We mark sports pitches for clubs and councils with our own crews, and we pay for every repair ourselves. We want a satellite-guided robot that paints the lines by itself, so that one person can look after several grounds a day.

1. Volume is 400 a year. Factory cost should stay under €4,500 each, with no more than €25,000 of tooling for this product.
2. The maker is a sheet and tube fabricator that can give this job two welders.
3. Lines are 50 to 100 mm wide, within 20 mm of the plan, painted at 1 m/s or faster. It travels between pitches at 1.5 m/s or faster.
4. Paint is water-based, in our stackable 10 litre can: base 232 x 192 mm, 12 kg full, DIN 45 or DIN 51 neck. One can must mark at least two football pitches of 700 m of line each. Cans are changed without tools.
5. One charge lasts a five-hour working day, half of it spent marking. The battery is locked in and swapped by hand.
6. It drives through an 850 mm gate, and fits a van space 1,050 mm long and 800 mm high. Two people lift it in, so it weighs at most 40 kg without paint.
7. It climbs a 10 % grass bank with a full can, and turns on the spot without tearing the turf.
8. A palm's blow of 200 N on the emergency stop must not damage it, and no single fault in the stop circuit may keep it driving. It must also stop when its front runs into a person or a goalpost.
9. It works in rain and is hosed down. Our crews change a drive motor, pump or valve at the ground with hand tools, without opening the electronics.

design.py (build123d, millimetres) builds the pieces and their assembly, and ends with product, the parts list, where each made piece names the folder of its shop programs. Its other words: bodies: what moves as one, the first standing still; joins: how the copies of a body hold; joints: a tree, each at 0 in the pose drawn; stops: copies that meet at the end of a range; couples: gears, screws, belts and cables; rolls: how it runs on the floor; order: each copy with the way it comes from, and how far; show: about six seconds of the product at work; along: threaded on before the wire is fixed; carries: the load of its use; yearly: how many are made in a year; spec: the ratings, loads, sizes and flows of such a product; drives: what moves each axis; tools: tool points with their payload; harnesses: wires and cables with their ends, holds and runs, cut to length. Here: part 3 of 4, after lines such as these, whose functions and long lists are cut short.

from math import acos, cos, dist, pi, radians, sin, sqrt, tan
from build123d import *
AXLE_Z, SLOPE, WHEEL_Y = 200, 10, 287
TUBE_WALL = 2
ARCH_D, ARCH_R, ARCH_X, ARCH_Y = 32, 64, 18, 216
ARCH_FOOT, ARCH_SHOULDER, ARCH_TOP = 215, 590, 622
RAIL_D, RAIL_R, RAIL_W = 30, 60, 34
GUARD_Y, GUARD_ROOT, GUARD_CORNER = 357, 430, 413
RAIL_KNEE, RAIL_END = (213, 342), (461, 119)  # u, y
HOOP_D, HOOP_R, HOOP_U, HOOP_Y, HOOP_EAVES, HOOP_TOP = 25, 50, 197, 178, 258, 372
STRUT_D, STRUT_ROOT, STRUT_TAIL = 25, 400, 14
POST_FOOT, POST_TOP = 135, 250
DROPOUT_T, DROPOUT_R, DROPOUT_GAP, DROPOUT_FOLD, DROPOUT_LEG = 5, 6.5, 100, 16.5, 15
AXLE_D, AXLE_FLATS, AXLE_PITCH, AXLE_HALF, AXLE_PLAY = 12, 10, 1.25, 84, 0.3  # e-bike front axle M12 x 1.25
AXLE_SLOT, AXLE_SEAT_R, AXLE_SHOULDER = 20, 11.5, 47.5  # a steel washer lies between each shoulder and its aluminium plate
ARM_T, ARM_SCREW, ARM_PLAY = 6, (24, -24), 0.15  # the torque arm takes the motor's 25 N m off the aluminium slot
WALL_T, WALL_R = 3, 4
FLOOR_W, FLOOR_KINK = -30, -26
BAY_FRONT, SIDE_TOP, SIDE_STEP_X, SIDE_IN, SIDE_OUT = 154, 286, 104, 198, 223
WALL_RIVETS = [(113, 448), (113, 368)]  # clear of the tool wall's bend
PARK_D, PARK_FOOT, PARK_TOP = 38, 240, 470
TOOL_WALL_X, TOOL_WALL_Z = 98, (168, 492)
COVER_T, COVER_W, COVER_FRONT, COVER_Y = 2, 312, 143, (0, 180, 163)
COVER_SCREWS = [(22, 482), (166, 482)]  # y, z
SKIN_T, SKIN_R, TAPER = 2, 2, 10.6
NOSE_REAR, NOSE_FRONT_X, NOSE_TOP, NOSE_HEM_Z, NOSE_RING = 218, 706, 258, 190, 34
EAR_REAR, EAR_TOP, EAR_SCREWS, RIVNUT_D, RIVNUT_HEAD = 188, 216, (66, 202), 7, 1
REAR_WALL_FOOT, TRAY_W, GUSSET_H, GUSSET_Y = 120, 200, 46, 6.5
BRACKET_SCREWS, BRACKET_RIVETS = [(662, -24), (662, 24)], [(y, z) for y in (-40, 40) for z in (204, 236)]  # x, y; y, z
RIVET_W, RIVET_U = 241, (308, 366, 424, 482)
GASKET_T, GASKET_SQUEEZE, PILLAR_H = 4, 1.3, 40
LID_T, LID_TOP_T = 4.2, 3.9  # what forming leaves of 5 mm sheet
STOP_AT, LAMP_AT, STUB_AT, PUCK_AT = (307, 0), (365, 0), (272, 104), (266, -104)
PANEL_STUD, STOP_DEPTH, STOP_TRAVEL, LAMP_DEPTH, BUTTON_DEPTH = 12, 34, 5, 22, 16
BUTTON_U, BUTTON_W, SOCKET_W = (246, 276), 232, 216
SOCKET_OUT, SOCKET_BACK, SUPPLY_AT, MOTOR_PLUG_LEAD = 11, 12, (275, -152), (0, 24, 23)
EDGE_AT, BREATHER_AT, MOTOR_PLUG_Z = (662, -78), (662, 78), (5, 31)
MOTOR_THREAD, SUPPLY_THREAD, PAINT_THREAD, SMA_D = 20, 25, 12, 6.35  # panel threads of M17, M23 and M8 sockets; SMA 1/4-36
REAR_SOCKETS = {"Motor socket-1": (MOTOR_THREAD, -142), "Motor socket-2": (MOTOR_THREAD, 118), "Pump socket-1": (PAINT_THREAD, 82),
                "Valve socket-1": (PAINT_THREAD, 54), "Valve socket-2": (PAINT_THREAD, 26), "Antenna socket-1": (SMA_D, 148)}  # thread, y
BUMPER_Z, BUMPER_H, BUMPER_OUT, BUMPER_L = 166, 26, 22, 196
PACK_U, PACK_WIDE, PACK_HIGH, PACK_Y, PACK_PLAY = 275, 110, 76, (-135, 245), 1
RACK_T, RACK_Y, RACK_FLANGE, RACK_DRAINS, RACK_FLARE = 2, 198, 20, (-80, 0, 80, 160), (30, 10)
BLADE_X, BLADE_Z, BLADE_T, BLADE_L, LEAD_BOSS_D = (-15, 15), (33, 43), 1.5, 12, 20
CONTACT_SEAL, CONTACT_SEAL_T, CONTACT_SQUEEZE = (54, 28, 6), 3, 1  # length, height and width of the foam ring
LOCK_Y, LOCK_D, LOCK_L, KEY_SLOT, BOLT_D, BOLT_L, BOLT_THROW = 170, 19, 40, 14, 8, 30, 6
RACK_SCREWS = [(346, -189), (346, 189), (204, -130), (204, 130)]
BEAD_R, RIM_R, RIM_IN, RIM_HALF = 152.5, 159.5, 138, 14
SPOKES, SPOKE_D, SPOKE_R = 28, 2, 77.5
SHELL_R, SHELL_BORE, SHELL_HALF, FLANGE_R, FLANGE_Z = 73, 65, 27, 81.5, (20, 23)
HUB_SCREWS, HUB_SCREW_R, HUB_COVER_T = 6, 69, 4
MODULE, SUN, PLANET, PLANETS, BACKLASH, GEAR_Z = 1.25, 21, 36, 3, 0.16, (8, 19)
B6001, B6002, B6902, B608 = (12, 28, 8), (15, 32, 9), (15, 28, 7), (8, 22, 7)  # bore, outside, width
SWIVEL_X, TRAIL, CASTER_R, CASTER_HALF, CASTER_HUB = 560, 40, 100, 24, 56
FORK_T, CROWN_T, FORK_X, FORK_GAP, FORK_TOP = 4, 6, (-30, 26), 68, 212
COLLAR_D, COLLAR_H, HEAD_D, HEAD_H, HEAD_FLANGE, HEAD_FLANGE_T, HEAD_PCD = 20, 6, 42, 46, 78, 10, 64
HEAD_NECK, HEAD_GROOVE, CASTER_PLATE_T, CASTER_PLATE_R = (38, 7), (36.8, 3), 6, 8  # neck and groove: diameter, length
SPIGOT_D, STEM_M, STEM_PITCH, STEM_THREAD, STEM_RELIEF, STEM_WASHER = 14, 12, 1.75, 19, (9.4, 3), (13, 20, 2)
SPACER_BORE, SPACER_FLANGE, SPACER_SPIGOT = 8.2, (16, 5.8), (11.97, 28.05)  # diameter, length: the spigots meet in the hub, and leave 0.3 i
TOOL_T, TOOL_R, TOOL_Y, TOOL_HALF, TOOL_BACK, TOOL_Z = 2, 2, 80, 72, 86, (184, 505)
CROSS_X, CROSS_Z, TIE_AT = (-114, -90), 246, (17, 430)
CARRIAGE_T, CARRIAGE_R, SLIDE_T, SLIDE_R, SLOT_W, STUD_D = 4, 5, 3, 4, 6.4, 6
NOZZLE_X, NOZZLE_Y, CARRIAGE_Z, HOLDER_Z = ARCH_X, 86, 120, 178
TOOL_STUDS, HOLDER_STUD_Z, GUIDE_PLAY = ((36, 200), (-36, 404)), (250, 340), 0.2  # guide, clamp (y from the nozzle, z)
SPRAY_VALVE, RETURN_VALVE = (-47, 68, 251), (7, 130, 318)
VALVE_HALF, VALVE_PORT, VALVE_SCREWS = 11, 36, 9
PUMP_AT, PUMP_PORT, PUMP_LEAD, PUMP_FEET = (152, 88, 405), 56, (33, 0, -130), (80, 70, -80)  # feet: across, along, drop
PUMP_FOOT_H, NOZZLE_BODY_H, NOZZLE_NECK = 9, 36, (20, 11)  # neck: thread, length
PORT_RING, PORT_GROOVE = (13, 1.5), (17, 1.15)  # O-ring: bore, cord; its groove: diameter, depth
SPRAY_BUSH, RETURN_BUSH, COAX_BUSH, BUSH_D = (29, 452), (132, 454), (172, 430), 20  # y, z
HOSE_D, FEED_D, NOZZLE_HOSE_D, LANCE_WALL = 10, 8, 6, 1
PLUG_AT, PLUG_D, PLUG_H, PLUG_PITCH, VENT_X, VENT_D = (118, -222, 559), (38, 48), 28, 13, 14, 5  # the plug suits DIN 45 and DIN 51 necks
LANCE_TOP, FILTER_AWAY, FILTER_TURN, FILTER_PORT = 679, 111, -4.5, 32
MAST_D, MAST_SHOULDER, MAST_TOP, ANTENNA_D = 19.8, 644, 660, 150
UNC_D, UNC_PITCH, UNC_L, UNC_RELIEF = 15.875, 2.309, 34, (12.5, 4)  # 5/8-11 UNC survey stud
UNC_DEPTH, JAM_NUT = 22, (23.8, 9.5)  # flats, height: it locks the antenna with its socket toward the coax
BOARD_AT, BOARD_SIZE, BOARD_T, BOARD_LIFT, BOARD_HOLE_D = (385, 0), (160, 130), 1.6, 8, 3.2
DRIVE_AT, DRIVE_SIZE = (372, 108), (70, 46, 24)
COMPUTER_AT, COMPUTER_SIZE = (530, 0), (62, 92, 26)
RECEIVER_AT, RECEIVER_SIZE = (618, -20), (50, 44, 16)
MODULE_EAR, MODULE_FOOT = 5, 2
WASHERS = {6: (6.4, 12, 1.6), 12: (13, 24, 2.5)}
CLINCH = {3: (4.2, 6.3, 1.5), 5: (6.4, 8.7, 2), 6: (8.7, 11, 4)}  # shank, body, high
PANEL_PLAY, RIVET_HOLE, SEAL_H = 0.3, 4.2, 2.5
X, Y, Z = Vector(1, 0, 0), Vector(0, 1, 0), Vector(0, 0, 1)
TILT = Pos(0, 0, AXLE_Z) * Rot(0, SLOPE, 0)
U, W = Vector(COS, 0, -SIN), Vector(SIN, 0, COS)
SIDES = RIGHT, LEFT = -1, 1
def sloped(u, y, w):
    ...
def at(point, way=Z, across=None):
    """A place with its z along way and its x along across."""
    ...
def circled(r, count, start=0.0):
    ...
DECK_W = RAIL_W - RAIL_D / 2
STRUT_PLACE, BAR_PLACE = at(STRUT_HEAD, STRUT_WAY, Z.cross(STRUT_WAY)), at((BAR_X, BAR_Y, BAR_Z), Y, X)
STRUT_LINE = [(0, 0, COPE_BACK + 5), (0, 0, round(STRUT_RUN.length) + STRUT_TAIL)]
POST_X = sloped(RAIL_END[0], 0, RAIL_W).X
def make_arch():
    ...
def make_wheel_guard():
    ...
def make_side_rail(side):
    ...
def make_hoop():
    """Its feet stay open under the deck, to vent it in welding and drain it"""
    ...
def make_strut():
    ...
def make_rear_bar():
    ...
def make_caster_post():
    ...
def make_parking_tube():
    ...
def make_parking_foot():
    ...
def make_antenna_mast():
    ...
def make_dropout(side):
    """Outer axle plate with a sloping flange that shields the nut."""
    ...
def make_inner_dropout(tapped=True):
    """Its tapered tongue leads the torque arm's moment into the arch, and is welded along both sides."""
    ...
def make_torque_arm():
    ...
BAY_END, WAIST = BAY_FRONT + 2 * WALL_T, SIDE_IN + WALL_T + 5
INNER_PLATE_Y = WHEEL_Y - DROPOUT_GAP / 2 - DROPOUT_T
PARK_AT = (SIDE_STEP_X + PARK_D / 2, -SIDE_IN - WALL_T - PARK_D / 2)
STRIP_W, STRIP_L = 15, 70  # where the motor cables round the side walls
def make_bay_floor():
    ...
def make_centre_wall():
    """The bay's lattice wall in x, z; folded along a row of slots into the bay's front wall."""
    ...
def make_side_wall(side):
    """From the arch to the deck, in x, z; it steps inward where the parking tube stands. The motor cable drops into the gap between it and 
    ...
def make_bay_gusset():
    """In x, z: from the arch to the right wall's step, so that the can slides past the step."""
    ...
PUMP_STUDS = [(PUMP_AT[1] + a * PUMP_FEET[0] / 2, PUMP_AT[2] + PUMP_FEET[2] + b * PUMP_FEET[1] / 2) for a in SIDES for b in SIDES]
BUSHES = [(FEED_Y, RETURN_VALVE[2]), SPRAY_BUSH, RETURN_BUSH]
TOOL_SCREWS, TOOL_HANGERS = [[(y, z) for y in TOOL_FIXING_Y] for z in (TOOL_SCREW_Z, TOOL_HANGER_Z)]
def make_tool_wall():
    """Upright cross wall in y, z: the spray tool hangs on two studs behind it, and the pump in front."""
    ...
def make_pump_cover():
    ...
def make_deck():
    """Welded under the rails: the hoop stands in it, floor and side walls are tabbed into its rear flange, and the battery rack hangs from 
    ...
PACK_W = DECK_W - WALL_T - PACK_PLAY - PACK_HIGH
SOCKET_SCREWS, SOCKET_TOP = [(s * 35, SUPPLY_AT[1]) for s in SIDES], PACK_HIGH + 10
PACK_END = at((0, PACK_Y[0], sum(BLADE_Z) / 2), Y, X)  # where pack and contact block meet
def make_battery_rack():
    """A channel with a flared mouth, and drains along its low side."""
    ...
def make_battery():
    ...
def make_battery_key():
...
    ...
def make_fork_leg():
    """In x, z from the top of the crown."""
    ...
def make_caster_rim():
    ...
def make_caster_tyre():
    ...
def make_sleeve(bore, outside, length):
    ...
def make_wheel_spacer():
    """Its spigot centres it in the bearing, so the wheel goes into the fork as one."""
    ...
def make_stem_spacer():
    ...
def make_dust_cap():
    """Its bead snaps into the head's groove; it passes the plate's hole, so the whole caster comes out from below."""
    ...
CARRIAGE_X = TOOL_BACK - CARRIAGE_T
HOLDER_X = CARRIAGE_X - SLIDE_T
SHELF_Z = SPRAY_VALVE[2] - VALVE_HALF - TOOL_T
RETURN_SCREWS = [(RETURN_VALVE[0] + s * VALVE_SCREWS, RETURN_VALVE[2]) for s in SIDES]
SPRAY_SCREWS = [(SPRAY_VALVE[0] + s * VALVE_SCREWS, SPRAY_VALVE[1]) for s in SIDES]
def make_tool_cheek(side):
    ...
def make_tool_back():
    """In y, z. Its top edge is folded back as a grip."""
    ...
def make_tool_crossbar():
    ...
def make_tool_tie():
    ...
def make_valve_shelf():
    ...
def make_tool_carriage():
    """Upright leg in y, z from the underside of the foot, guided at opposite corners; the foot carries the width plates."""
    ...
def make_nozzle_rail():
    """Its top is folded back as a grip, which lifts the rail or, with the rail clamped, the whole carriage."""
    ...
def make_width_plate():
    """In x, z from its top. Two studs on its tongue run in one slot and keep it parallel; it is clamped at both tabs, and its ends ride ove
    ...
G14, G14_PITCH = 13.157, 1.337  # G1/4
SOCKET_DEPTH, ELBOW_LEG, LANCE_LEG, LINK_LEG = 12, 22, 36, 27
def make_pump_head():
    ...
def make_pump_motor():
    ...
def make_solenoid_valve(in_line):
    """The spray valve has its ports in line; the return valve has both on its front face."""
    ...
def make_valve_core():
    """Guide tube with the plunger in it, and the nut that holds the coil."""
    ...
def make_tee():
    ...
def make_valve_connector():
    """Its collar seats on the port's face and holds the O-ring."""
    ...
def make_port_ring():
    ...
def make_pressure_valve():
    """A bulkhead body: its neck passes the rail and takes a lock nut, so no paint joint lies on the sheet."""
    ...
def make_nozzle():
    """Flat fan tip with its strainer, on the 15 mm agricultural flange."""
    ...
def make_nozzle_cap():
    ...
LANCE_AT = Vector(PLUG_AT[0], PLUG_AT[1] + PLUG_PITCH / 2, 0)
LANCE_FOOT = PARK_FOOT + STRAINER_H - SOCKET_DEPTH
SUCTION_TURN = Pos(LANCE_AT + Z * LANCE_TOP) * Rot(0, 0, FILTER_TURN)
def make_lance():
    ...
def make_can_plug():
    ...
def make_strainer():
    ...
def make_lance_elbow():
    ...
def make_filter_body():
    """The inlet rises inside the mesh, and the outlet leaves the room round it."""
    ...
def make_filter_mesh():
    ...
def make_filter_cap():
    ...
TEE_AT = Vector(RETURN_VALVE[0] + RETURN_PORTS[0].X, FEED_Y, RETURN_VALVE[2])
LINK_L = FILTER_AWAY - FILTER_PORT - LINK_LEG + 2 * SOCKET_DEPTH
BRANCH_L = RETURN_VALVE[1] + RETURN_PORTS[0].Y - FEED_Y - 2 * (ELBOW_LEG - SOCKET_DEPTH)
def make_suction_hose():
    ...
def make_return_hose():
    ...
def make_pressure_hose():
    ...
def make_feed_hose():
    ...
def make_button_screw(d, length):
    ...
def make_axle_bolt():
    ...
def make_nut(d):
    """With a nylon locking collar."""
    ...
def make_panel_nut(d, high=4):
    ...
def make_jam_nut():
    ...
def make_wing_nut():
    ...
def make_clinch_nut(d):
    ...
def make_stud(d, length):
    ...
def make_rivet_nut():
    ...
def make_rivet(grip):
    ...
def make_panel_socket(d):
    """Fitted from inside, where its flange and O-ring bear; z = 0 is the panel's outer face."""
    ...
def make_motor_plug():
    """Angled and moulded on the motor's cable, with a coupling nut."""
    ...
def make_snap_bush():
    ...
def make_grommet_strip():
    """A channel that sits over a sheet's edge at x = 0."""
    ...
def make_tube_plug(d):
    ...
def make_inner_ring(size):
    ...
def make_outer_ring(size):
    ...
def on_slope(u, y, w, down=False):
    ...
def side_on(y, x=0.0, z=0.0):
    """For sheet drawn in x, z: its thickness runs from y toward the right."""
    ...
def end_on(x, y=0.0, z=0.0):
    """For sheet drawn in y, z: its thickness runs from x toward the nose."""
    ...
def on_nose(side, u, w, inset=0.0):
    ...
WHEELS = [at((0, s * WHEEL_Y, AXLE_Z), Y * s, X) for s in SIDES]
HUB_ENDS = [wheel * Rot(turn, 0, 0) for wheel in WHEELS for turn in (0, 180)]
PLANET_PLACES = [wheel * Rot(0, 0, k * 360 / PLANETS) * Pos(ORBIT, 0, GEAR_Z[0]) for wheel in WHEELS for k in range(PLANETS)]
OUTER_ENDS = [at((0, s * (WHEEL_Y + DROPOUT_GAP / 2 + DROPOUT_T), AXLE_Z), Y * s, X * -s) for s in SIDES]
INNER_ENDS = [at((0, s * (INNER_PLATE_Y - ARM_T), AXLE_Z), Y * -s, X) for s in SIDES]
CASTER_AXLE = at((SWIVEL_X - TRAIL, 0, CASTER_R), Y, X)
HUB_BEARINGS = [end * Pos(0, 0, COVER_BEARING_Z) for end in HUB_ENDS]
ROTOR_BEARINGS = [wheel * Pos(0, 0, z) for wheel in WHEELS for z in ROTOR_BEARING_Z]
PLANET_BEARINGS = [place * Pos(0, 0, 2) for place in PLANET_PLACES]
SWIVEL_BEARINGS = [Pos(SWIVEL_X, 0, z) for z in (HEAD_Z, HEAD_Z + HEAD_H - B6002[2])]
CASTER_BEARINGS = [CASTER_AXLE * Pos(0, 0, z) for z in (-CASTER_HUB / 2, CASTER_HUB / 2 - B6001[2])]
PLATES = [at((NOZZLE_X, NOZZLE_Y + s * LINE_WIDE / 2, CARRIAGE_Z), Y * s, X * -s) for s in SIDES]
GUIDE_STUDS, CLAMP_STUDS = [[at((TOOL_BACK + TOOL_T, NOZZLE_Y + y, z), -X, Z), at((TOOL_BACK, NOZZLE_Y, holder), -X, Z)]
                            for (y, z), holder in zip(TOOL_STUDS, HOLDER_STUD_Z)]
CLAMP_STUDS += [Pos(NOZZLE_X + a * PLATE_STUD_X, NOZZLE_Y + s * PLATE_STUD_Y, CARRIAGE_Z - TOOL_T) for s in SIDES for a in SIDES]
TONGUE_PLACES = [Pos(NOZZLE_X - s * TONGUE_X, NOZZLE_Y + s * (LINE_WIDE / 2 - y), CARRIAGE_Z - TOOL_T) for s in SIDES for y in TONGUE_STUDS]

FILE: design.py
CLAMPS = [stud * Pos(0, 0, t + CARRIAGE_T) for stud, t in zip(CLAMP_STUDS, (TOOL_T, SLIDE_T, *[TOOL_T] * 4))]
GUIDES = [stud * Pos(0, 0, t + CARRIAGE_T + GUIDE_PLAY) for stud, t in zip(GUIDE_STUDS, (TOOL_T, SLIDE_T))]
SOCKET_PLACES = {**{copy: at(sloped(NOSE_REAR, y, SOCKET_W), -U, Y) for copy, (_, y) in REAR_SOCKETS.items()},
                 "Supply socket-1": on_slope(*SUPPLY_AT, TRAY_W - SKIN_T, True), "Edge socket-1": on_slope(*EDGE_AT, TRAY_W - SKIN_T, True)}
BREATHER = on_slope(*BREATHER_AT, TRAY_W - SKIN_T, True)
LOCK = at(sloped(PACK_U + PACK_WIDE / 2, LOCK_Y, PACK_W + PACK_HIGH / 2), U, Y)
NOZZLE_SEAT, NOZZLE_PORT = [Pos(NOZZLE_X, NOZZLE_Y, HOLDER_Z + z) for z in (-NOZZLE_BODY_H, NOZZLE_NECK[1])]
MOTOR_CABLE, SMALL_CABLE, EDGE_CABLE, THIN_COAX = 8, 5, 3.5, 2.8

if __name__ == "__main__":
    guard, post = make_wheel_guard(), make_caster_post()

    width_plate, drive, button = make_width_plate(), make_motor_drive(), make_prime_button()

    def copies(piece, places):
        return [place * piece for place in places]

    def sockets(*kinds):
        return [place for copy, place in SOCKET_PLACES.items() if copy.startswith(kinds)]

    assembly = Compound(children=[
        Pos(ARCH_X, 0, 0) * make_arch(),  # Arch-1
        Pos(ARCH_X, 0, 0) * Rot(0, 0, 180) * guard,  # Wheel guard-1
        Pos(ARCH_X, 0, 0) * guard,  # Wheel guard-2
        on_slope(0, 0, RAIL_W) * make_side_rail(RIGHT),  # Right rail-1
        on_slope(0, 0, RAIL_W) * make_side_rail(LEFT),  # Left rail-1
        on_slope(HOOP_U, 0, 0) * make_hoop(),  # Hoop-1
        STRUT_PLACE * make_strut(),  # Strut-1
        STRUT_PLACE * Pos(STRUT_LINE[1]) * make_tube_plug(STRUT_D),  # Strut plug-1
        *copies(make_tube_plug(ARCH_D), [at((ARCH_X, s * ARCH_Y, ARCH_FOOT), -Z) for s in SIDES]),  # Arch plug
        *copies(make_tube_plug(RAIL_D), [at((x, s * y, z), -Z) for x, y, z in ((ARCH_X, GUARD_Y, ARCH_FOOT), (POST_X, RAIL_END[1], POST_FOOT)) for s in SIDES]),  # Tube plug
        BAR_PLACE * make_rear_bar(),  # Rear bar-1
        *[Pos(POST_X, s * RAIL_END[1], POST_FOOT) * post for s in SIDES],  # Caster post
        side_on(-WHEEL_Y - DROPOUT_GAP / 2, z=AXLE_Z) * make_dropout(RIGHT),  # Right dropout-1
        side_on(WHEEL_Y + DROPOUT_GAP / 2 + DROPOUT_T, z=AXLE_Z) * make_dropout(LEFT),  # Left dropout-1
        *copies(make_inner_dropout(), [side_on(y, z=AXLE_Z) for y in (-INNER_PLATE_Y, INNER_PLATE_Y + DROPOUT_T)]),  # Inner dropout
        Pos(ARCH_X, 0, MAST_SHOULDER) * make_antenna_mast(),  # Antenna mast-1
        on_slope(0, 0, FLOOR_W - WALL_T) * make_bay_floor(),  # Bay floor-1
        side_on(WALL_T) * make_centre_wall(),  # Centre wall-1
        side_on(-SIDE_OUT) * make_side_wall(RIGHT),  # Right wall-1
        side_on(SIDE_OUT + WALL_T) * make_side_wall(LEFT),  # Left wall-1
        side_on(-SIDE_IN) * make_bay_gusset(),  # Bay gusset-1
        *copies(make_rivet(2 * WALL_T), [side_on(0, x, z) for x, z in WALL_RIVETS]),  # Wall rivet
        *copies(make_grommet_strip(), [on_slope(BAY_END, s * (SIDE_IN + WALL_T / 2), STRIP_W) for s in SIDES]),  # Grommet strip
        end_on(TOOL_WALL_X) * make_tool_wall(),  # Tool wall-1
        Pos(*PARK_AT, PARK_FOOT) * make_parking_tube(),  # Parking tube-1
        Pos(*PARK_AT, PARK_FOOT - WALL_T) * make_parking_foot(),  # Parking foot-1
        on_slope(0, 0, DECK_W - WALL_T) * make_deck(),  # Deck-1
        Pos(SWIVEL_X, 0, POST_TOP) * make_caster_plate(),  # Caster plate-1
        on_slope(0, 0, COVER_W - COVER_T) * make_pump_cover(),  # Pump cover-1
        *copies(make_clinch_nut(5), [end_on(TOOL_WALL_X + WALL_T + COVER_T, y, z) for y, z in COVER_SCREWS]),  # Cover nut
        *copies(make_button_screw(5, 8), [at((TOOL_WALL_X, y, z), -X) for y, z in COVER_SCREWS]),  # Cover screw

        *copies(make_tyre(), WHEELS),  # Tyre
        *copies(make_inner_tube(), WHEELS),  # Inner tube
        *copies(make_rim(), WHEELS),  # Rim
        *copies(make_spoke(), [wheel * place for wheel in WHEELS for place in SPOKE_PLACES[OUTSIDE]]),  # Spoke
        *copies(make_inner_spoke(), [wheel * place for wheel in WHEELS for place in SPOKE_PLACES[INSIDE]]),  # Inner spoke
        *copies(make_wheel_disc(), [wheel * Pos(0, 0, RIM_HALF) for wheel in WHEELS]),  # Wheel disc
        *copies(make_hub_shell(), WHEELS),  # Hub shell
        *copies(make_hub_cover(), HUB_ENDS),  # Hub cover
        *copies(make_sleeve(16.2, 24, 4), [end * Pos(0, 0, COVER_BEARING_Z + B6002[2] + 1) for end in HUB_ENDS]),  # Axle seal
        *copies(make_motor_axle(), WHEELS),  # Motor axle
        *copies(make_stator(), WHEELS),  # Stator
        *copies(make_hall_board(), WHEELS),  # Hall sensors
        *copies(make_rotor(), WHEELS),  # Rotor
        *copies(make_planet(), PLANET_PLACES),  # Planet
        *copies(make_ring_gear(), [wheel * Pos(0, 0, GEAR_Z[0]) for wheel in WHEELS]),  # Ring gear
        *copies(make_planet_carrier(), WHEELS),  # Planet carrier
        *copies(make_inner_ring(B6002), HUB_BEARINGS),  # Hub bearing inner
        *copies(make_outer_ring(B6002), HUB_BEARINGS),  # Hub bearing outer
        *copies(make_inner_ring(B6902), ROTOR_BEARINGS),  # Rotor bearing inner
        *copies(make_outer_ring(B6902), ROTOR_BEARINGS),  # Rotor bearing outer
        *copies(make_inner_ring(B608), PLANET_BEARINGS),  # Planet bearing inner
        *copies(make_outer_ring(B608), PLANET_BEARINGS),  # Planet bearing outer
        *copies(make_button_screw(4, 10), [end * Pos(x, y, SHELL_HALF + HUB_COVER_T) for end in HUB_ENDS for x, y in circled(HUB_SCREW_R, HUB_SCREWS)]),  # Hub screw
        *copies(make_sleeve(*WASHERS[12]), [end * Pos(0, 0, AXLE_SHOULDER) for end in HUB_ENDS]),  # Axle washer
        *copies(make_tab_washer(), OUTER_ENDS),  # Tab washer
        *copies(make_torque_arm(), [side_on(y, z=AXLE_Z) for y in (ARM_T - INNER_PLATE_Y, INNER_PLATE_Y)]),  # Torque arm
        *copies(make_button_screw(5, 12), [Pos(ARM_SCREW[0], 0, ARM_SCREW[1]) * end for end in INNER_ENDS]),  # Arm screw
        *copies(make_nut(AXLE_D), [end * Pos(0, 0, WASHERS[12][2]) for end in OUTER_ENDS] + INNER_ENDS),  # Axle nut

        Pos(SWIVEL_X, 0, HEAD_Z) * make_caster_head(),  # Caster head-1
        *copies(make_inner_ring(B6002), SWIVEL_BEARINGS),  # Swivel bearing inner
        *copies(make_outer_ring(B6002), SWIVEL_BEARINGS),  # Swivel bearing outer
        *copies(make_inner_ring(B6001), CASTER_BEARINGS),  # Caster bearing inner
        *copies(make_outer_ring(B6001), CASTER_BEARINGS),  # Caster bearing outer
        *copies(make_clinch_nut(6), [Pos(SWIVEL_X + x, y, POST_TOP + CASTER_PLATE_T) for x, y in HEAD_SCREWS]),  # Head nut
        *copies(make_button_screw(6, 20), [at((SWIVEL_X + x, y, POST_TOP - HEAD_FLANGE_T), -Z) for x, y in HEAD_SCREWS]),  # Head screw
        Pos(SWIVEL_X, 0, HEAD_Z + HEAD_H) * make_dust_cap(),  # Dust cap-1
        Pos(SWIVEL_X, 0, FORK_TOP) * make_caster_stem(),  # Caster stem-1
        Pos(SWIVEL_X, 0, HEAD_Z + B6002[2]) * make_stem_spacer(),  # Stem spacer-1
        Pos(SWIVEL_X, 0, HEAD_Z + HEAD_H) * make_sleeve(*STEM_WASHER),  # Stem washer-1
        Pos(SWIVEL_X, 0, HEAD_Z + HEAD_H + STEM_WASHER[2]) * make_nut(STEM_M),  # Stem nut-1
        Pos(SWIVEL_X, 0, FORK_TOP - CROWN_T) * make_fork_crown(),  # Fork crown-1
        *copies(make_fork_leg(), [side_on(y, SWIVEL_X, FORK_TOP) for y in (-FORK_GAP / 2, FORK_GAP / 2 + FORK_T)]),  # Fork leg
        CASTER_AXLE * make_caster_rim(),  # Caster rim-1
        CASTER_AXLE * make_caster_tyre(),  # Caster tyre-1
        *copies(make_wheel_spacer(), [CASTER_AXLE * Rot(turn, 0, 0) * Pos(0, 0, -SPACER_SPIGOT[1]) for turn in (0, 180)]),  # Wheel spacer
        CASTER_AXLE * Pos(0, 0, FORK_GAP / 2 + FORK_T) * make_axle_bolt(),  # Caster bolt-1
        CASTER_AXLE * Rot(180, 0, 0) * Pos(0, 0, FORK_GAP / 2 + FORK_T) * make_nut(8),  # Caster nut-1

        on_slope(PACK_U, 0, PACK_W - RACK_T) * make_battery_rack(),  # Battery rack-1
        on_slope(PACK_U, 0, PACK_W) * make_battery(),  # Battery-1
        on_slope(PACK_U, 0, PACK_W) * make_battery_socket(),  # Battery socket-1
        *copies(make_battery_contact(), [on_slope(PACK_U + x, PACK_Y[0], PACK_W) for x in BLADE_X]),  # Battery contact
        on_slope(PACK_U, CONTACT_SQUEEZE - CONTACT_SEAL_T, PACK_W) * PACK_END * make_contact_seal(),  # Contact seal-1
        LOCK * make_battery_key(),  # Battery key-1
        LOCK * Pos(0, 0, -PACK_WIDE - BOLT_THROW) * make_lock_bolt(),  # Battery latch-1
        *copies(make_button_screw(4, 10), [on_slope(PACK_U + u, y, PACK_W - RACK_T, True) for u, y in SOCKET_SCREWS]),  # Socket screw
        *copies(make_clinch_nut(5), [on_slope(u, y, DECK_W - WALL_T - RACK_T, True) for u, y in RACK_SCREWS]),  # Rack nut
        *copies(make_button_screw(5, 8), [on_slope(u, y, DECK_W) for u, y in RACK_SCREWS]),  # Rack screw

        on_slope(0, 0, NOSE_TOP - SKIN_T) * make_nose_housing(),  # Nose housing-1
        end_on(NOSE_FRONT_X - SKIN_T) * make_nose_front(),  # Nose front-1
        TILT * end_on(NOSE_REAR) * make_nose_back(),  # Nose back-1
        *copies(make_nose_gusset(), [TILT * side_on(s * GUSSET_Y + SKIN_T / 2, NOSE_REAR + SKIN_T, NOSE_TOP - SKIN_T) for s in SIDES]),  # Nose gusset
        side_on(BUMPER_L / 2, NOSE_FRONT_X, BUMPER_Z + BUMPER_H / 2) * make_bumper(),  # Bumper-1
        Pos(0, 0, BRACKET_Z) * make_nose_bracket(),  # Nose bracket-1
        *copies(make_rivet(SKIN_T + WALL_T), [end_on(NOSE_FRONT_X, y, z) for y, z in BRACKET_RIVETS]),  # Bracket rivet
        *copies(make_clinch_nut(6), [Pos(x, y, BRACKET_Z + WALL_T) for x, y in BRACKET_SCREWS]),  # Bracket nut
        *copies(make_button_screw(6, 16), [at((x, y, POST_TOP), -Z) for x, y in BRACKET_SCREWS]),  # Bracket screw
        *copies(make_rivet_nut(), [at(point, out) for point, out in EAR_POINTS]),  # Rivet nut
        *copies(make_button_screw(5, 12), [at(point + out * (RIVNUT_HEAD + SKIN_T), out) for point, out in EAR_POINTS]),  # Nose screw
        on_slope(0, 0, TRAY_W - SKIN_T) * make_electronics_tray(),  # Electronics tray-1
        on_slope(0, 0, TRAY_W - SKIN_T) * make_tray_seal(),  # Tray seal-1
        *copies(make_rivet(2 * SKIN_T), [on_nose(s, u, RIVET_W) for s in SIDES for u in RIVET_U]),  # Rivet
        on_slope(*BOARD_AT, TRAY_W + BOARD_LIFT) * make_power_board(),  # Power board-1
        *copies(make_sleeve(3, CLINCH[3][0], BOARD_LIFT + SKIN_T), [on_slope(u, y, TRAY_W - SKIN_T) for u, y in BOARD_SCREWS]),  # Standoff
        *copies(make_button_screw(3, 6), [on_slope(u, y, TRAY_W + BOARD_LIFT + BOARD_T) for u, y in BOARD_SCREWS]),  # Board screw
        *[on_slope(DRIVE_AT[0], s * DRIVE_AT[1], TRAY_W) * drive for s in SIDES],  # Motor drive
        on_slope(*COMPUTER_AT, TRAY_W) * make_computer(),  # Computer-1
        on_slope(*RECEIVER_AT, TRAY_W) * make_receiver(),  # RTK receiver-1
        *copies(make_clinch_nut(3), [on_slope(u, y, TRAY_W - SKIN_T, True) for u, y in MODULE_SCREWS]),  # Module nut
        *copies(make_button_screw(3, 6), [on_slope(u, y, TRAY_W + MODULE_FOOT) for u, y in MODULE_SCREWS]),  # Module screw
        *copies(make_panel_socket(MOTOR_THREAD), sockets("Motor")),  # Motor socket
        SOCKET_PLACES["Pump socket-1"] * make_panel_socket(PAINT_THREAD),  # Pump socket-1
        *copies(make_panel_socket(PAINT_THREAD), sockets("Valve")),  # Valve socket
        SOCKET_PLACES["Antenna socket-1"] * make_panel_socket(SMA_D),  # Antenna socket-1
        SOCKET_PLACES["Supply socket-1"] * make_panel_socket(SUPPLY_THREAD),  # Supply socket-1
        SOCKET_PLACES["Edge socket-1"] * make_panel_socket(PAINT_THREAD),  # Edge socket-1
        BREATHER * make_breather(),  # Breather-1
        *copies(make_panel_nut(MOTOR_THREAD), sockets("Motor")),  # Large socket nut
        *copies(make_panel_nut(PAINT_THREAD), sockets("Pump", "Valve", "Edge") + [BREATHER]),  # Small socket nut
        SOCKET_PLACES["Antenna socket-1"] * make_panel_nut(SMA_D, 2),  # Coax nut-1
        SOCKET_PLACES["Supply socket-1"] * make_panel_nut(SUPPLY_THREAD),  # Supply nut-1
        *copies(make_motor_plug(), sockets("Motor")),  # Motor plug
        on_nose(LEFT, BUTTON_U[0], BUTTON_W) * button,  # Pump button-1
        on_nose(LEFT, BUTTON_U[1], BUTTON_W) * button,  # Nozzle button-1
        *copies(make_panel_nut(16), [on_nose(LEFT, u, BUTTON_W, SKIN_T) for u in BUTTON_U]),  # Button nut

        on_slope(0, 0, NOSE_TOP) * make_lid_gasket(),  # Lid gasket-1
        on_slope(0, 0, LID_FOOT) * make_lid(),  # Lid-1
        *copies(make_clinch_nut(5), [on_slope(u, y, NOSE_TOP - SKIN_T, True) for u, y in LID_SCREWS]),  # Pillar nut
        *copies(make_lid_pillar(), [on_slope(u, y, NOSE_TOP) for u, y in LID_SCREWS]),  # Lid pillar
        *copies(make_sealing_washer(), [on_slope(u, y, LID_TOP) for u, y in LID_SCREWS]),  # Sealing washer
        *copies(make_button_screw(5, 16), [on_slope(u, y, LID_TOP + SEAL_H) for u, y in LID_SCREWS]),  # Lid screw
        on_slope(*STOP_AT, LID_TOP) * make_stop_button(),  # Stop button-1
        on_slope(*STOP_AT, LID_TOP) * make_stop_mushroom(),  # Stop mushroom-1
        on_slope(*LAMP_AT, LID_TOP) * make_status_lamp(),  # Status lamp-1
        on_slope(*STUB_AT, LID_TOP) * make_stub_antenna(),  # Stub antenna-1
        on_slope(*PUCK_AT, LID_TOP) * make_puck_antenna(),  # Puck antenna-1
        *copies(make_panel_nut(22), [on_slope(u, y, LID_TOP - LID_TOP_T, True) for u, y in (STOP_AT, LAMP_AT)]),  # Panel nut
        *copies(make_panel_nut(12), [on_slope(u, y, LID_TOP - LID_TOP_T, True) for u, y in (STUB_AT, PUCK_AT)]),  # Antenna nut
        at((ARCH_X, 0, MAST_TOP), -Z) * make_jam_nut(),  # Jam nut-1
        Pos(ARCH_X, 0, MAST_TOP) * make_gnss_antenna(),  # GNSS antenna-1
        Pos(ARCH_X, 0, MAST_TOP) * make_radome(),  # Radome-1

        side_on(TOOL_Y - TOOL_HALF) * make_tool_cheek(RIGHT),  # Right cheek-1
        side_on(TOOL_Y + TOOL_HALF + TOOL_T) * make_tool_cheek(LEFT),  # Left cheek-1
        end_on(TOOL_BACK) * make_tool_back(),  # Tool back-1
        Pos(0, TOOL_Y, CROSS_Z - TOOL_T) * make_tool_crossbar(),  # Tool crossbar-1
        Pos(TIE_AT[0], TOOL_Y, TIE_AT[1]) * make_tool_tie(),  # Tool tie-1
        Pos(SPRAY_VALVE[0], TOOL_Y, SHELF_Z) * make_valve_shelf(),  # Valve shelf-1
        *copies(make_sleeve(5.3, 10, TOOL_WALL_X - TOOL_BACK - TOOL_T), [end_on(TOOL_BACK + TOOL_T, y, z) for y, z in TOOL_SCREWS + TOOL_HANGERS]),  # Tool spacer
        *copies(make_clinch_nut(5), [end_on(TOOL_WALL_X + WALL_T, y, z) for y, z in TOOL_SCREWS]),  # Tool nut
        *copies(make_button_screw(5, 20), [at((TOOL_BACK, y, z), -X) for y, z in TOOL_SCREWS]),  # Tool screw
        *copies(make_stud(5, 25), [at((TOOL_WALL_X + WALL_T, y, z), -X) for y, z in TOOL_HANGERS]),  # Hanger stud
        *copies(make_nut(5), [at((TOOL_BACK, y, z), -X) for y, z in TOOL_HANGERS]),  # Hanger nut
        end_on(CARRIAGE_X, NOZZLE_Y, CARRIAGE_Z) * make_tool_carriage(),  # Tool carriage-1
        end_on(HOLDER_X, NOZZLE_Y, HOLDER_Z) * make_nozzle_rail(),  # Nozzle rail-1
        *[place * width_plate for place in PLATES],  # Width plate
        *copies(make_stud(STUD_D, 18), GUIDE_STUDS),  # Guide stud
        *copies(make_sleeve(*WASHERS[6]), GUIDES),  # Guide washer
        *copies(make_nut(STUD_D), [place * Pos(0, 0, WASHERS[6][2]) for place in GUIDES]),  # Guide nut
        *copies(make_stud(STUD_D, 8), TONGUE_PLACES),  # Tongue stud
        *copies(make_stud(STUD_D, 16), CLAMP_STUDS),  # Clamp stud
        *copies(make_sleeve(*WASHERS[6]), CLAMPS),  # Clamp washer
        *copies(make_wing_nut(), [place * Pos(0, 0, WASHERS[6][2]) for place in CLAMPS]),  # Wing nut
        NOZZLE_PORT * make_valve_connector(),  # Valve connector-1
        NOZZLE_PORT * Pos(0, 0, PORT_GROOVE[1] / 2) * make_port_ring(),  # Port O-ring-1
        Pos(NOZZLE_X, NOZZLE_Y, HOLDER_Z) * make_pressure_valve(),  # Pressure valve-1
        Pos(NOZZLE_X, NOZZLE_Y, HOLDER_Z + SLIDE_T) * make_panel_nut(NOZZLE_NECK[0]),  # Bulkhead nut-1
        NOZZLE_SEAT * make_nozzle(),  # Nozzle-1
        NOZZLE_SEAT * make_nozzle_cap(),  # Nozzle cap-1

        Pos(PUMP_AT) * make_pump_motor(),  # Pump motor-1
        Pos(PUMP_AT) * make_pump_head(),  # Pump head-1
        *copies(make_stud(5, 20), [end_on(TOOL_WALL_X, y, z) for y, z in PUMP_STUDS]),  # Pump stud
        *copies(make_nut(5), [end_on(TOOL_WALL_X + WALL_T + PUMP_FOOT_H, y, z) for y, z in PUMP_STUDS]),  # Pump nut
        *copies(make_snap_bush(), [end_on(TOOL_WALL_X + WALL_T, y, z) for y, z in (*BUSHES, COAX_BUSH)]),  # Snap bush
        Pos(SPRAY_VALVE) * make_solenoid_valve(True),  # Spray valve-1
        Pos(RETURN_VALVE) * make_solenoid_valve(False),  # Return valve-1
        Pos(SPRAY_VALVE) * make_valve_core(),  # Spray valve core-1
        Pos(RETURN_VALVE) * make_valve_core(),  # Return valve core-1
        *copies(make_button_screw(4, 10), [at((x, y, SHELF_Z), -Z) for x, y in SPRAY_SCREWS] + [at((x, TOOL_Y + TOOL_HALF + TOOL_T, z), Y) for x, z in RETURN_SCREWS]),  # Valve screw
        Pos(TEE_AT) * make_tee(),  # Tee-1
        Pos(0, 0, 0) * make_pressure_hose(),  # Pressure hose-1
        Pos(0, 0, 0) * make_feed_hose(),  # Feed hose-1
        at(TEE_AT + Y * (ELBOW_LEG - SOCKET_DEPTH), Y) * make_sleeve(FEED_D - 2.5, FEED_D, BRANCH_L),  # Branch hose-1
        Pos(0, 0, 0) * make_return_hose(),  # Return hose-1
        Pos(0, 0, 0) * make_suction_hose(),  # Suction hose-1
        Pos(LANCE_AT + Z * LANCE_FOOT) * make_lance(),  # Lance-1
        Pos(LANCE_AT + Z * PARK_FOOT) * make_strainer(),  # Strainer-1

        Pos(PLUG_AT) * make_can_plug(),  # Can plug-1
        Pos(Vector(PLUG_AT) + X * VENT_X) * make_sleeve(3, VENT_D, 62),  # Vent hose-1
        SUCTION_TURN * make_lance_elbow(),  # Lance elbow-1
        SUCTION_TURN * at(Y * (LINK_LEG - SOCKET_DEPTH), Y) * make_sleeve(HOSE_D - 2.5, HOSE_D, LINK_L),  # Link hose-1
        SUCTION_TURN * Pos(Y * FILTER_AWAY) * make_filter_body(),  # Filter body-1
        SUCTION_TURN * Pos(Y * FILTER_AWAY) * make_filter_mesh(),  # Filter mesh-1
        SUCTION_TURN * Pos(Y * FILTER_AWAY) * make_filter_cap(),  # Filter cap-1
    ])

# ---------------------------------------------------------------- product
WHITE, BLACK = "#e9eae4 paint", "black plastic"
TUBE_ALLOY, SHEET_ALLOY, BAR_ALLOY = "aluminium 6063-T6", "aluminium 5052-H32", "aluminium 6061-T6"  # tube is bought and bent as T4, and aged to T6 with the welded frame
STAINLESS, STEEL, HARD_STEEL = "stainless steel 304", "structural steel S355", "wear steel 450 HB"
HUB_MOTOR = "16 inch wheel with brushless hub motor 36 V 250 W, planetary gearbox 4.43:1, Hall sensors, spokes laced one-cross"
PACK = "lithium-ion battery pack 36 V 17.5 Ah with BMS protection, thermistor, fuse and key switch"
CONTACT_BLOCK = "battery contact block 36 V 30 A with guide pins, seal and lead"
PUMP, FILTER = "three-chamber diaphragm pump 24 V 50 W, 3 l/min, bypass at 4 bar", "in-line filter with 10 mm push fittings"
SPRAY_SOLENOID, RETURN_SOLENOID = "solenoid valve 24 V 6 W, normally closed", "solenoid valve 24 V 6 W, normally open"
STOP, GNSS, CASTER_WHEEL = "emergency stop switch 22 mm, two NC contacts 24 V 5 A", "multiband GNSS survey antenna", "air-filled caster wheel 200 x 50"


def n(name, *numbers):
    return [f"{name}-{k}" for k in numbers]


def every(name, count):
    return n(name, *range(1, count + 1))


def share(name, count, k):
    """The k-th lot of count copies."""
    return n(name, *range(count * (k - 1) + 1, count * k + 1))


def made(names, material, finish, **more):
    return {name: {"folder": name.lower().replace(" ", "_"), "material": material, "finish": finish, **more} for name in names.split(", ")}


def bought(what, material, finish, grams, *threads, **more):
    return {"bought": what, "material": material, "finish": finish, "grams": grams, **({"threads": list(threads)} if threads else {}), **more}


def thread(male, d, pitch, start, end):
    ends = [(0, 0, v) if isinstance(v, (int, float)) else v for v in (start, end)]
    return {"male": male, "d": d, "pitch": pitch, "from": ends[0], "to": ends[1]}


def hose(d, colour):
    return {"bought": f"polyurethane hose {d} mm", "material": "TPU", "finish": colour, "tube": d}


def put(names, way=None, travel=40, **more):
    return {"put": [names] if isinstance(names, str) else names, **({"from": way, "travel": travel} if way is not None else {}), **more}


def one_by_one(names, places, travel=25, back=False):
    """Each copy comes along the z of its own place."""
    return [put(name, Plane(place).z_dir * (-1 if back else 1), travel) for name, place in zip(names, places)]


def joined(how, first, *others):
    return [[first, other, how] for other in others]


BLUE, MILKY, RINGS = "#5d94d6 plastic", "#dfe0d2 plastic", ("inner", "outer")
PIECES = {
    **made("Arch, Wheel guard, Right rail, Left rail, Hoop, Strut, Rear bar, Caster post, Parking tube", TUBE_ALLOY, WHITE),
    **made("Right dropout, Left dropout, Bay floor, Centre wall, Right wall, Left wall, Tool wall, Parking foot, Deck, Caster plate, Pump cover, "
           "Bay gusset, Battery rack, Nose housing, Nose front, Nose back, Nose gusset, Nose bracket", SHEET_ALLOY, WHITE),
    **made("Inner dropout", SHEET_ALLOY, WHITE, threads=[thread(False, 5, 0.8, (*ARM_SCREW, DROPOUT_T), (*ARM_SCREW, 0))]),
    **made("Torque arm", HARD_STEEL, "zinc steel"),
    **made("Electronics tray", SHEET_ALLOY, "aluminium"),
    **made("Antenna mast", BAR_ALLOY, WHITE, threads=[thread(True, UNC_D, UNC_PITCH, 4, UNC_L)]),
    **made("Caster head", BAR_ALLOY, "aluminium"),
    **made("Fork crown, Fork leg, Caster stem", STEEL, "zinc steel"),
    **made("Wheel spacer, Stem spacer, Right cheek, Left cheek, Tool back, Tool crossbar, Tool tie, Valve shelf, "
           "Tool carriage, Nozzle rail, Width plate, Lance", STAINLESS, "stainless steel"),
    **made("Lid, Wheel disc", "ASA", "#e9eae6 plastic"),
    **made("Lid gasket", "foam", "#e9eae6 plastic"),  # closed-cell EPDM
    **made("Can plug", "rubber EPDM", "#3c4043 plastic"),
    **made("Power board", "FR4", "green plastic"),

    "Tyre": bought(HUB_MOTOR, "rubber NR", "#2e2c2b plastic", 620),
    "Inner tube": bought(HUB_MOTOR, "rubber", "black rubber", 120),
    "Rim": bought(HUB_MOTOR, BAR_ALLOY, "black paint", 420),
    "Spoke": bought(HUB_MOTOR, STAINLESS, "stainless steel", 3),
    "Inner spoke": bought(HUB_MOTOR, STAINLESS, "stainless steel", 3),
    "Hub shell": bought(HUB_MOTOR, "aluminium A380", "black paint", 560),
    "Hub screw": bought(HUB_MOTOR, STAINLESS, "stainless steel", 1.4),
    "Hub cover": bought(HUB_MOTOR, "aluminium A380", "black paint", 190),
    "Axle seal": bought(HUB_MOTOR, "rubber NBR", "black rubber", 2),
    "Motor axle": bought(HUB_MOTOR, "alloy steel 42CrMo4", "zinc steel", 200,
                         *[thread(True, AXLE_D, AXLE_PITCH, s * AXLE_SHOULDER, s * AXLE_HALF) for s in SIDES]),
    "Stator": bought(HUB_MOTOR, "electrical steel M270-35A", "copper", 1000),
    "Hall sensors": bought(HUB_MOTOR, "FR4", "green plastic", 3),
    "Rotor": bought(HUB_MOTOR, "mild steel S235", "zinc steel", 640),
    "Planet": bought(HUB_MOTOR, "PA6", "#e8e2cf plastic", 16),
    "Ring gear": bought(HUB_MOTOR, "sintered steel", "blackened steel", 220),
    "Planet carrier": bought(HUB_MOTOR, "steel C45", "zinc steel", 160),
    **{f"{kind} bearing {ring}": bought(HUB_MOTOR, "bearing steel 100Cr6", "stainless steel", grams)
       for kind, weights in (("Hub", (10, 20)), ("Rotor", (6, 11)), ("Planet", (4, 8))) for ring, grams in zip(RINGS, weights)},
    **{f"{kind} bearing {ring}": {"bought": what} for kind, what in (("Swivel", "BEARING 6002"), ("Caster", "BEARING 6001")) for ring in RINGS},
    "Tab washer": bought("anti-rotation washer for M12 axle with 10 mm flats", "steel C45", "zinc steel", 7),
    "Caster rim": bought(CASTER_WHEEL, "PA6-GF30", "grey plastic", 170),
    "Caster tyre": bought(CASTER_WHEEL, "rubber NR", "black rubber", 400),
    "Dust cap": bought("snap-on dust cap 38 mm", "LDPE", BLACK, 5),
    **{f"{name} plug": bought(f"ribbed tube end cap {d} x {TUBE_WALL}", "LDPE", "#e9eae6 plastic", 2.5)
       for name, d in (("Strut", STRUT_D), ("Arch", ARCH_D), ("Tube", RAIL_D))},
    "Stem washer": bought("washer ISO 7092 M12", STAINLESS, "stainless steel", 3),

    "Battery": bought(PACK, "ABS", BLACK, 3700), "Battery key": bought(PACK, "zinc", "chrome", 70),
    "Battery latch": bought(PACK, "mild steel S235", "zinc steel", 12),
    "Battery socket": bought(CONTACT_BLOCK, "PA6-GF30", BLACK, 120, *[thread(False, 4, 0.7, (x, y, 0), (x, y, 10)) for x, y in SOCKET_SCREWS]),
    "Battery contact": bought(CONTACT_BLOCK, "brass C260", "brass", 2),  # gold plated
    "Contact seal": bought(CONTACT_BLOCK, "foam", "black rubber", 0.5),
    "Bumper": bought("pressure-sensitive safety edge switch with 8k2 end resistor and lead", "rubber EPDM", "#3c4043 plastic", 80),
    "Tray seal": bought("neutral-cure silicone sealant", "silicone", "grey plastic", 25),
    "Breather": bought("screw-in membrane vent M12 IP67", "PA6", "grey plastic", 2, thread(True, PAINT_THREAD, 1.5, -SKIN_T, 8)),
    "Motor drive": bought("brushless motor drive 36 V 15 A with CAN", BAR_ALLOY, "aluminium", 160),
    "Computer": bought("embedded computer 5 V 8 W with inertial unit, 4G modem and Bluetooth", BAR_ALLOY, "dark grey paint", 260),
    "RTK receiver": bought("multiband RTK receiver 5 V 1 W", BAR_ALLOY, "#b3322a paint", 70),
    "GNSS antenna": bought(GNSS, "aluminium A380", "#8b8f94 paint", 400, thread(False, UNC_D, UNC_PITCH, 0, UNC_DEPTH)),
    "Jam nut": bought("jam nut 5/8-11 UNC", STAINLESS, "stainless steel", 23, thread(False, UNC_D, UNC_PITCH, 0, JAM_NUT[1])),
    "Radome": bought(GNSS, "ASA", "#dfe1f4 plastic", 90),
    "Stub antenna": bought("screw-mount 4G antenna with SMA socket", "ASA", "#2c3035 plastic", 110, thread(True, 12, 1.5, 0, -PANEL_STUD)),
    "Puck antenna": bought("screw-mount Bluetooth antenna with SMA socket", "ASA", "#2c3035 plastic", 50, thread(True, 12, 1.5, 0, -PANEL_STUD)),
    "Stop button": bought(STOP, STAINLESS, "stainless steel", 40, thread(True, 22, 1.5, 0, -PANEL_STUD)),
    "Stop mushroom": bought(STOP, "PA6", "#ee2b26 plastic", 8),
    "Status lamp": bought("RGB ring indicator 22 mm, 5 V 0.3 W", STAINLESS, "stainless steel", 25, thread(True, 22, 1.5, 0, -PANEL_STUD)),
    "Pump button": bought("sealed push button 16 mm, yellow", "PA6", "#f0c020 plastic", 10, thread(True, 16, 1.5, 0, -10)),
    "Nozzle button": bought("sealed push button 16 mm, blue", "PA6", "#3d8fd1 plastic", 10, thread(True, 16, 1.5, 0, -10)),
    **{f"{name} socket": bought(what, "brass C360", "chrome", grams, thread(True, d, pitch, -SKIN_T, SOCKET_OUT)) for name, what, d, pitch, grams in (
        ("Motor", "M17 panel socket IP67, 8 pins, with lead", MOTOR_THREAD, 1.5, 32), ("Supply", "M23 power panel socket IP67 28 A with lead", SUPPLY_THREAD, 1.5, 60),
        ("Pump", "M8 panel socket IP67, 4 pins, with lead", PAINT_THREAD, 1.5, 10), ("Valve", "M8 panel socket IP67, 3 pins, with lead", PAINT_THREAD, 1.5, 10),
        ("Edge", "M8 panel socket IP67, 3 pins, with lead", PAINT_THREAD, 1.5, 10), ("Antenna", "SMA bulkhead socket IP67 with lead", SMA_D, 0.706, 5))},
    "Motor plug": bought("M17 angled plug IP67, 8 pins", "PA6", BLACK, 22, thread(False, MOTOR_THREAD, 1.5, 5, SOCKET_OUT)),
    "Coax nut": bought("nut 1/4-36", "brass C360", "chrome", 0.5, thread(False, SMA_D, 0.706, 0, 2)),
    **{name: bought(f"lock nut M{d} x 1.5", "PA6", "grey plastic", 2, thread(False, d, 1.5, 0, 4)) for name, d in (
        ("Large socket nut", MOTOR_THREAD), ("Small socket nut", PAINT_THREAD), ("Supply nut", SUPPLY_THREAD),
        ("Button nut", 16), ("Panel nut", 22), ("Antenna nut", 12), ("Bulkhead nut", NOZZLE_NECK[0]))},
    "Grommet strip": bought("self-adhesive grommet strip for 3 mm sheet", "rubber EPDM", "black rubber", 1),
    "Snap bush": bought("snap bushing 20 mm", "PA6", BLACK, 2),

    "Pump motor": bought(PUMP, "mild steel S235", "zinc steel", 1500),
    "Pump head": bought(PUMP, "PA6-GF30", BLACK, 220),
    "Spray valve": bought(SPRAY_SOLENOID, "PA6-GF30", BLACK, 220,
                          *[thread(False, 4, 0.7, (s * VALVE_SCREWS, 0, -VALVE_HALF), (s * VALVE_SCREWS, 0, 10 - VALVE_HALF)) for s in SIDES]),
    "Return valve": bought(RETURN_SOLENOID, "PA6-GF30", BLACK, 220, *[thread(False, 4, 0.7, (s * VALVE_SCREWS, 22, 0), (s * VALVE_SCREWS, 12, 0)) for s in SIDES]),
    "Spray valve core": bought(SPRAY_SOLENOID, STAINLESS, "stainless steel", 30),
    "Return valve core": bought(RETURN_SOLENOID, STAINLESS, "stainless steel", 30),
    "Tee": bought("push-in tee 8 mm", "acetal (POM)", BLACK, 10),
    "Valve connector": bought("push-in connector G1/4 to 6 mm", "acetal (POM)", BLACK, 6, thread(True, G14, G14_PITCH, 0, -8)),
    "Port O-ring": {"bought": "ORING 13x1.5", "material": "rubber EPDM", "finish": "black rubber"},
    "Pressure valve": bought("bulkhead nozzle body with 1 bar check valve, G1/4", "acetal (POM)", BLACK, 18,
                             thread(False, G14, G14_PITCH, NOZZLE_NECK[1], NOZZLE_NECK[1] - 10), thread(True, NOZZLE_NECK[0], 1.5, 0, NOZZLE_NECK[1]),
                             thread(True, 16, 1.5, -26, -NOZZLE_BODY_H)),
    "Nozzle": bought("flat fan nozzle 50 degrees, 0.3 l/min at 3 bar, with strainer", "acetal (POM)", "#e0b520 plastic", 3),
    "Nozzle cap": bought("nozzle cap nut", "acetal (POM)", BLACK, 4, thread(False, 16, 1.5, -3, 8)),
    "Strainer": bought("push-on suction strainer 10 mm", STAINLESS, "stainless steel", 14),
    "Lance elbow": bought("push-in elbow 10 mm", "acetal (POM)", BLACK, 18),
    "Filter body": bought(FILTER, "PP", BLACK, 25), "Filter mesh": bought(FILTER, STAINLESS, "stainless steel", 3),
    "Filter cap": bought(FILTER, "PP", BLACK, 9),
    "Suction hose": hose(HOSE_D, MILKY), "Link hose": hose(HOSE_D, MILKY), "Return hose": hose(HOSE_D, BLUE), "Vent hose": hose(VENT_D, BLUE),
    "Pressure hose": hose(FEED_D, BLUE), "Feed hose": hose(FEED_D, BLUE), "Branch hose": hose(FEED_D, BLUE),

    "Lid pillar": bought("hexagon spacer M5 x 40, male and female", BAR_ALLOY, "aluminium", 10, thread(True, 5, 0.8, 0, -8),
                         thread(False, 5, 0.8, PILLAR_H, PILLAR_H - 12)),
    "Sealing washer": bought("bonded sealing washer 5.3 x 22", STAINLESS, "stainless steel", 4),
    "Rivet nut": bought("blind rivet nut M5", STAINLESS, "stainless steel", 2, thread(False, 5, 0.8, RIVNUT_HEAD, -11)),
    "Tool spacer": bought("spacer sleeve 5.3 x 10 x 10", STAINLESS, "stainless steel", 4),
    **{name: {"bought": f"RIVET 4x{grip}", "finish": WHITE, "material": SHEET_ALLOY}
       for name, grip in (("Rivet", 2 * SKIN_T), ("Bracket rivet", SKIN_T + WALL_T), ("Wall rivet", 2 * WALL_T))},
    # hardened 400 series studs, which clinch in 304 sheet
    **{f"{name} stud": {"bought": f"STUD M6x{length}", "material": "stainless steel 420", "finish": "stainless steel"}
       for name, length in (("Guide", 18), ("Clamp", 16), ("Tongue", 8))},
    # screws come with a thread-locking patch
    **{name: {"bought": what, "material": STAINLESS, "finish": "stainless steel"} for what, names in {
        "ISO7380 M3x6": "Board screw, Module screw", "ISO7380 M4x10": "Socket screw, Valve screw", "ISO7380 M5x8": "Rack screw, Cover screw",
        "ISO7380 M5x12": "Arm screw, Nose screw", "ISO7380 M5x16": "Lid screw", "ISO7380 M5x20": "Tool screw", "ISO7380 M6x20": "Head screw",
        "ISO7380 M6x16": "Bracket screw", "ISO4762 M8x90": "Caster bolt", "ISO10511 M12x1.25": "Axle nut", "ISO10511 M12": "Stem nut", "ISO7040 M8": "Caster nut",
        "ISO7040 M6": "Guide nut", "ISO7040 M5": "Pump nut, Hanger nut", "DIN315 M6": "Wing nut", "ISO7089 M6": "Clamp washer, Guide washer",
        "ISO7089 M12": "Axle washer", "CLINCH M3": "Module nut", "CLINCH M5": "Rack nut, Pillar nut, Tool nut, Cover nut", "CLINCH M6": "Head nut, Bracket nut",
        "STANDOFF M3x10": "Standoff", "STUD M5x20": "Pump stud", "STUD M5x25": "Hanger stud",
    }.items() for name in names.split(", ")},
}

WHEEL_NAMES = {1: "right", 2: "left"}


def wheel_body(k):
    return [*[f"{name}-{k}" for name in ("Hub shell", "Tyre", "Inner tube", "Rim", "Ring gear")],
            *share("Spoke", SPOKES // 2, k), *share("Inner spoke", SPOKES // 2, k),
            *share("Hub cover", 2, k), *share("Axle seal", 2, k), *share("Hub bearing outer", 2, k), *share("Hub screw", 2 * HUB_SCREWS, k)]


def plate_studs(k):
    return share("Tongue stud", 2, k) + share("Clamp stud", 2, k + 1)


BODIES = {
    "frame": ["Arch-1"],
    **{f"{side} wheel": wheel_body(k) + n("Wheel disc", k) for k, side in WHEEL_NAMES.items()},
    **{f"{side} rotor": [f"Rotor-{k}", *share("Rotor bearing outer", 2, k)] for k, side in WHEEL_NAMES.items()},
    **{f"planet {k}": [f"Planet-{k}", f"Planet bearing outer-{k}"] for k in range(1, 2 * PLANETS + 1)},
    "fork": ["Fork crown-1", *every("Fork leg", 2), "Caster stem-1", "Stem washer-1", "Stem nut-1", "Caster bolt-1", "Caster nut-1", "Stem spacer-1",
             *every("Wheel spacer", 2), *every("Swivel bearing inner", 2), *every("Caster bearing inner", 2)],
    "caster wheel": ["Caster rim-1", "Caster tyre-1", *every("Caster bearing outer", 2)],
    "battery": ["Battery-1"], "key": ["Battery key-1"], "latch": ["Battery latch-1"], "mushroom": ["Stop mushroom-1"],
    "carriage": ["Tool carriage-1", "Guide stud-2", "Guide washer-2", "Guide nut-2", "Clamp stud-2", "Clamp washer-2", "Wing nut-2"],
    "nozzle": ["Nozzle rail-1", "Valve connector-1", "Port O-ring-1", "Pressure valve-1", "Bulkhead nut-1", "Nozzle-1", "Nozzle cap-1"],
    **{f"{side} plate": [f"Width plate-{k}", *plate_studs(k), *share("Clamp washer", 2, k + 1), *share("Wing nut", 2, k + 1)] for k, side in WHEEL_NAMES.items()},
}

JOINS = [
    # AC TIG fillet and stitch welds
    *joined("weld", "Arch-1", *every("Wheel guard", 2), "Strut-1", "Right wall-1", "Left wall-1", *every("Inner dropout", 2), "Antenna mast-1"),
    *joined("weld", "Wheel guard-1", "Right rail-1", "Right dropout-1"), *joined("weld", "Wheel guard-2", "Left rail-1", "Left dropout-1"),
    *joined("weld", "Bay floor-1", "Centre wall-1", "Right wall-1", "Rear bar-1", "Inner dropout-1", "Deck-1"),
    *joined("weld", "Centre wall-1", "Right wall-1", "Tool wall-1", "Rear bar-1"), *joined("weld", "Left wall-1", "Tool wall-1", "Deck-1"),
    *joined("weld", "Parking tube-1", "Right wall-1", "Parking foot-1"), *joined("weld", "Strut-1", "Rear bar-1"),
    *joined("weld", "Deck-1", "Right rail-1", "Left rail-1", "Hoop-1", "Right wall-1"), *joined("weld", "Bay gusset-1", "Arch-1", "Right wall-1"),
    *joined("weld", "Caster post-1", "Right rail-1", "Caster plate-1"), *joined("weld", "Caster post-2", "Left rail-1", "Caster plate-1"),
    *joined("weld", "Nose housing-1", "Nose front-1", "Nose back-1", *every("Nose gusset", 2)), *joined("weld", "Nose back-1", *every("Nose gusset", 2)),
    # DC TIG
    *joined("weld", "Fork crown-1", "Caster stem-1", *every("Fork leg", 2)), *joined("weld", "Tool back-1", *every("Tool spacer", 4)),
    *[join for cheek in ("Right cheek-1", "Left cheek-1") for join in joined("weld", cheek, "Tool back-1", "Tool crossbar-1", "Tool tie-1", "Valve shelf-1")],
    # self-clinching fasteners, hardened where the sheet is stainless: the sheet flows into their undercut
    *joined("press", "Nose housing-1", *every("Pillar nut", len(LID_SCREWS))), *joined("press", "Battery rack-1", *every("Rack nut", 4)),
    *joined("press", "Electronics tray-1", *every("Standoff", len(BOARD_SCREWS)), *every("Module nut", len(MODULE_SCREWS))),
    *joined("press", "Tool wall-1", *every("Tool nut", 2), *every("Pump stud", 4), *every("Hanger stud", 2)), *joined("press", "Pump cover-1", *every("Cover nut", 2)),
    *[join for k, sheet in enumerate(("Tool back-1", "Tool carriage-1"), 1) for join in joined("press", sheet, f"Guide stud-{k}", f"Clamp stud-{k}")],
    *[join for k in WHEEL_NAMES for join in joined("press", f"Width plate-{k}", *plate_studs(k))],
    *joined("press", "Caster plate-1", *every("Head nut", 4)), *joined("press", "Nose bracket-1", *every("Bracket nut", 2)),
    # rivet nuts and bushes
    *joined("crimp", "Hoop-1", *every("Rivet nut", 4)), *joined("snap", "Tool wall-1", *every("Snap bush", 4)),
    # tube ends: the caps' ribs bend over and bite
    *joined("press", "Strut-1", "Strut plug-1"), *joined("press", "Arch-1", *every("Arch plug", 2)),
    *[[name, f"Tube plug-{k}", "press"] for k, name in enumerate(every("Wheel guard", 2) + every("Caster post", 2), 1)],
    # bearings, each against a shoulder and trapped by its spacers; the cap's bead
    *joined("press", "Caster head-1", *every("Swivel bearing outer", 2)), *joined("press", "Caster rim-1", *every("Caster bearing outer", 2)),
    ["Caster head-1", "Dust cap-1", "snap"],
    # the contact block comes with its barbed blades pressed in
    *joined("press", "Battery socket-1", *every("Battery contact", 2)),
    # self-adhesive backing or acrylic foam tape, drawn without thickness
    ["Lid gasket-1", "Nose housing-1", "glue"], ["Bumper-1", "Nose front-1", "glue"], *[[f"Wheel disc-{k}", f"Rim-{k}", "glue"] for k in WHEEL_NAMES],
    *[[f"Grommet strip-{k}", f"{side.title()} wall-1", "glue"] for k, side in WHEEL_NAMES.items()],
    # sealant
    *joined("glue", "Tray seal-1", "Electronics tray-1", "Nose housing-1", "Nose back-1", "Nose front-1"),
    # push fittings hold by a toothed collet and seal by an O-ring; the rubber plug is stretched over its tubes
    *joined("press", "Lance-1", "Strainer-1", "Can plug-1", "Lance elbow-1"), *joined("press", "Link hose-1", "Lance elbow-1", "Filter body-1"),
    *joined("press", "Suction hose-1", "Filter body-1", "Pump head-1"), *joined("press", "Pressure hose-1", "Pump head-1", "Tee-1"),
    *joined("press", "Feed hose-1", "Tee-1", "Spray valve-1"), *joined("press", "Branch hose-1", "Tee-1", "Return valve-1"),
    *joined("press", "Return hose-1", "Return valve-1", "Can plug-1"), ["Vent hose-1", "Can plug-1", "press"],
]


def hinge(name, on, moves, point, axis):
    return {"name": name, "type": "hinge", "on": on, "moves": moves, "at": point, "axis": axis}


def slide(name, on, moves, point, axis, span, *held_by, **more):
    return {"name": name, "type": "slide", "on": on, "moves": moves, "at": point, "axis": axis, "range": span, "holds_by": list(held_by), **more}


def clamped(name, on, moves, k, axis, span, sheet):
    return slide(name, on, moves, CLAMPS[k - 1].position, axis, span, f"Clamp washer-{k}", sheet)
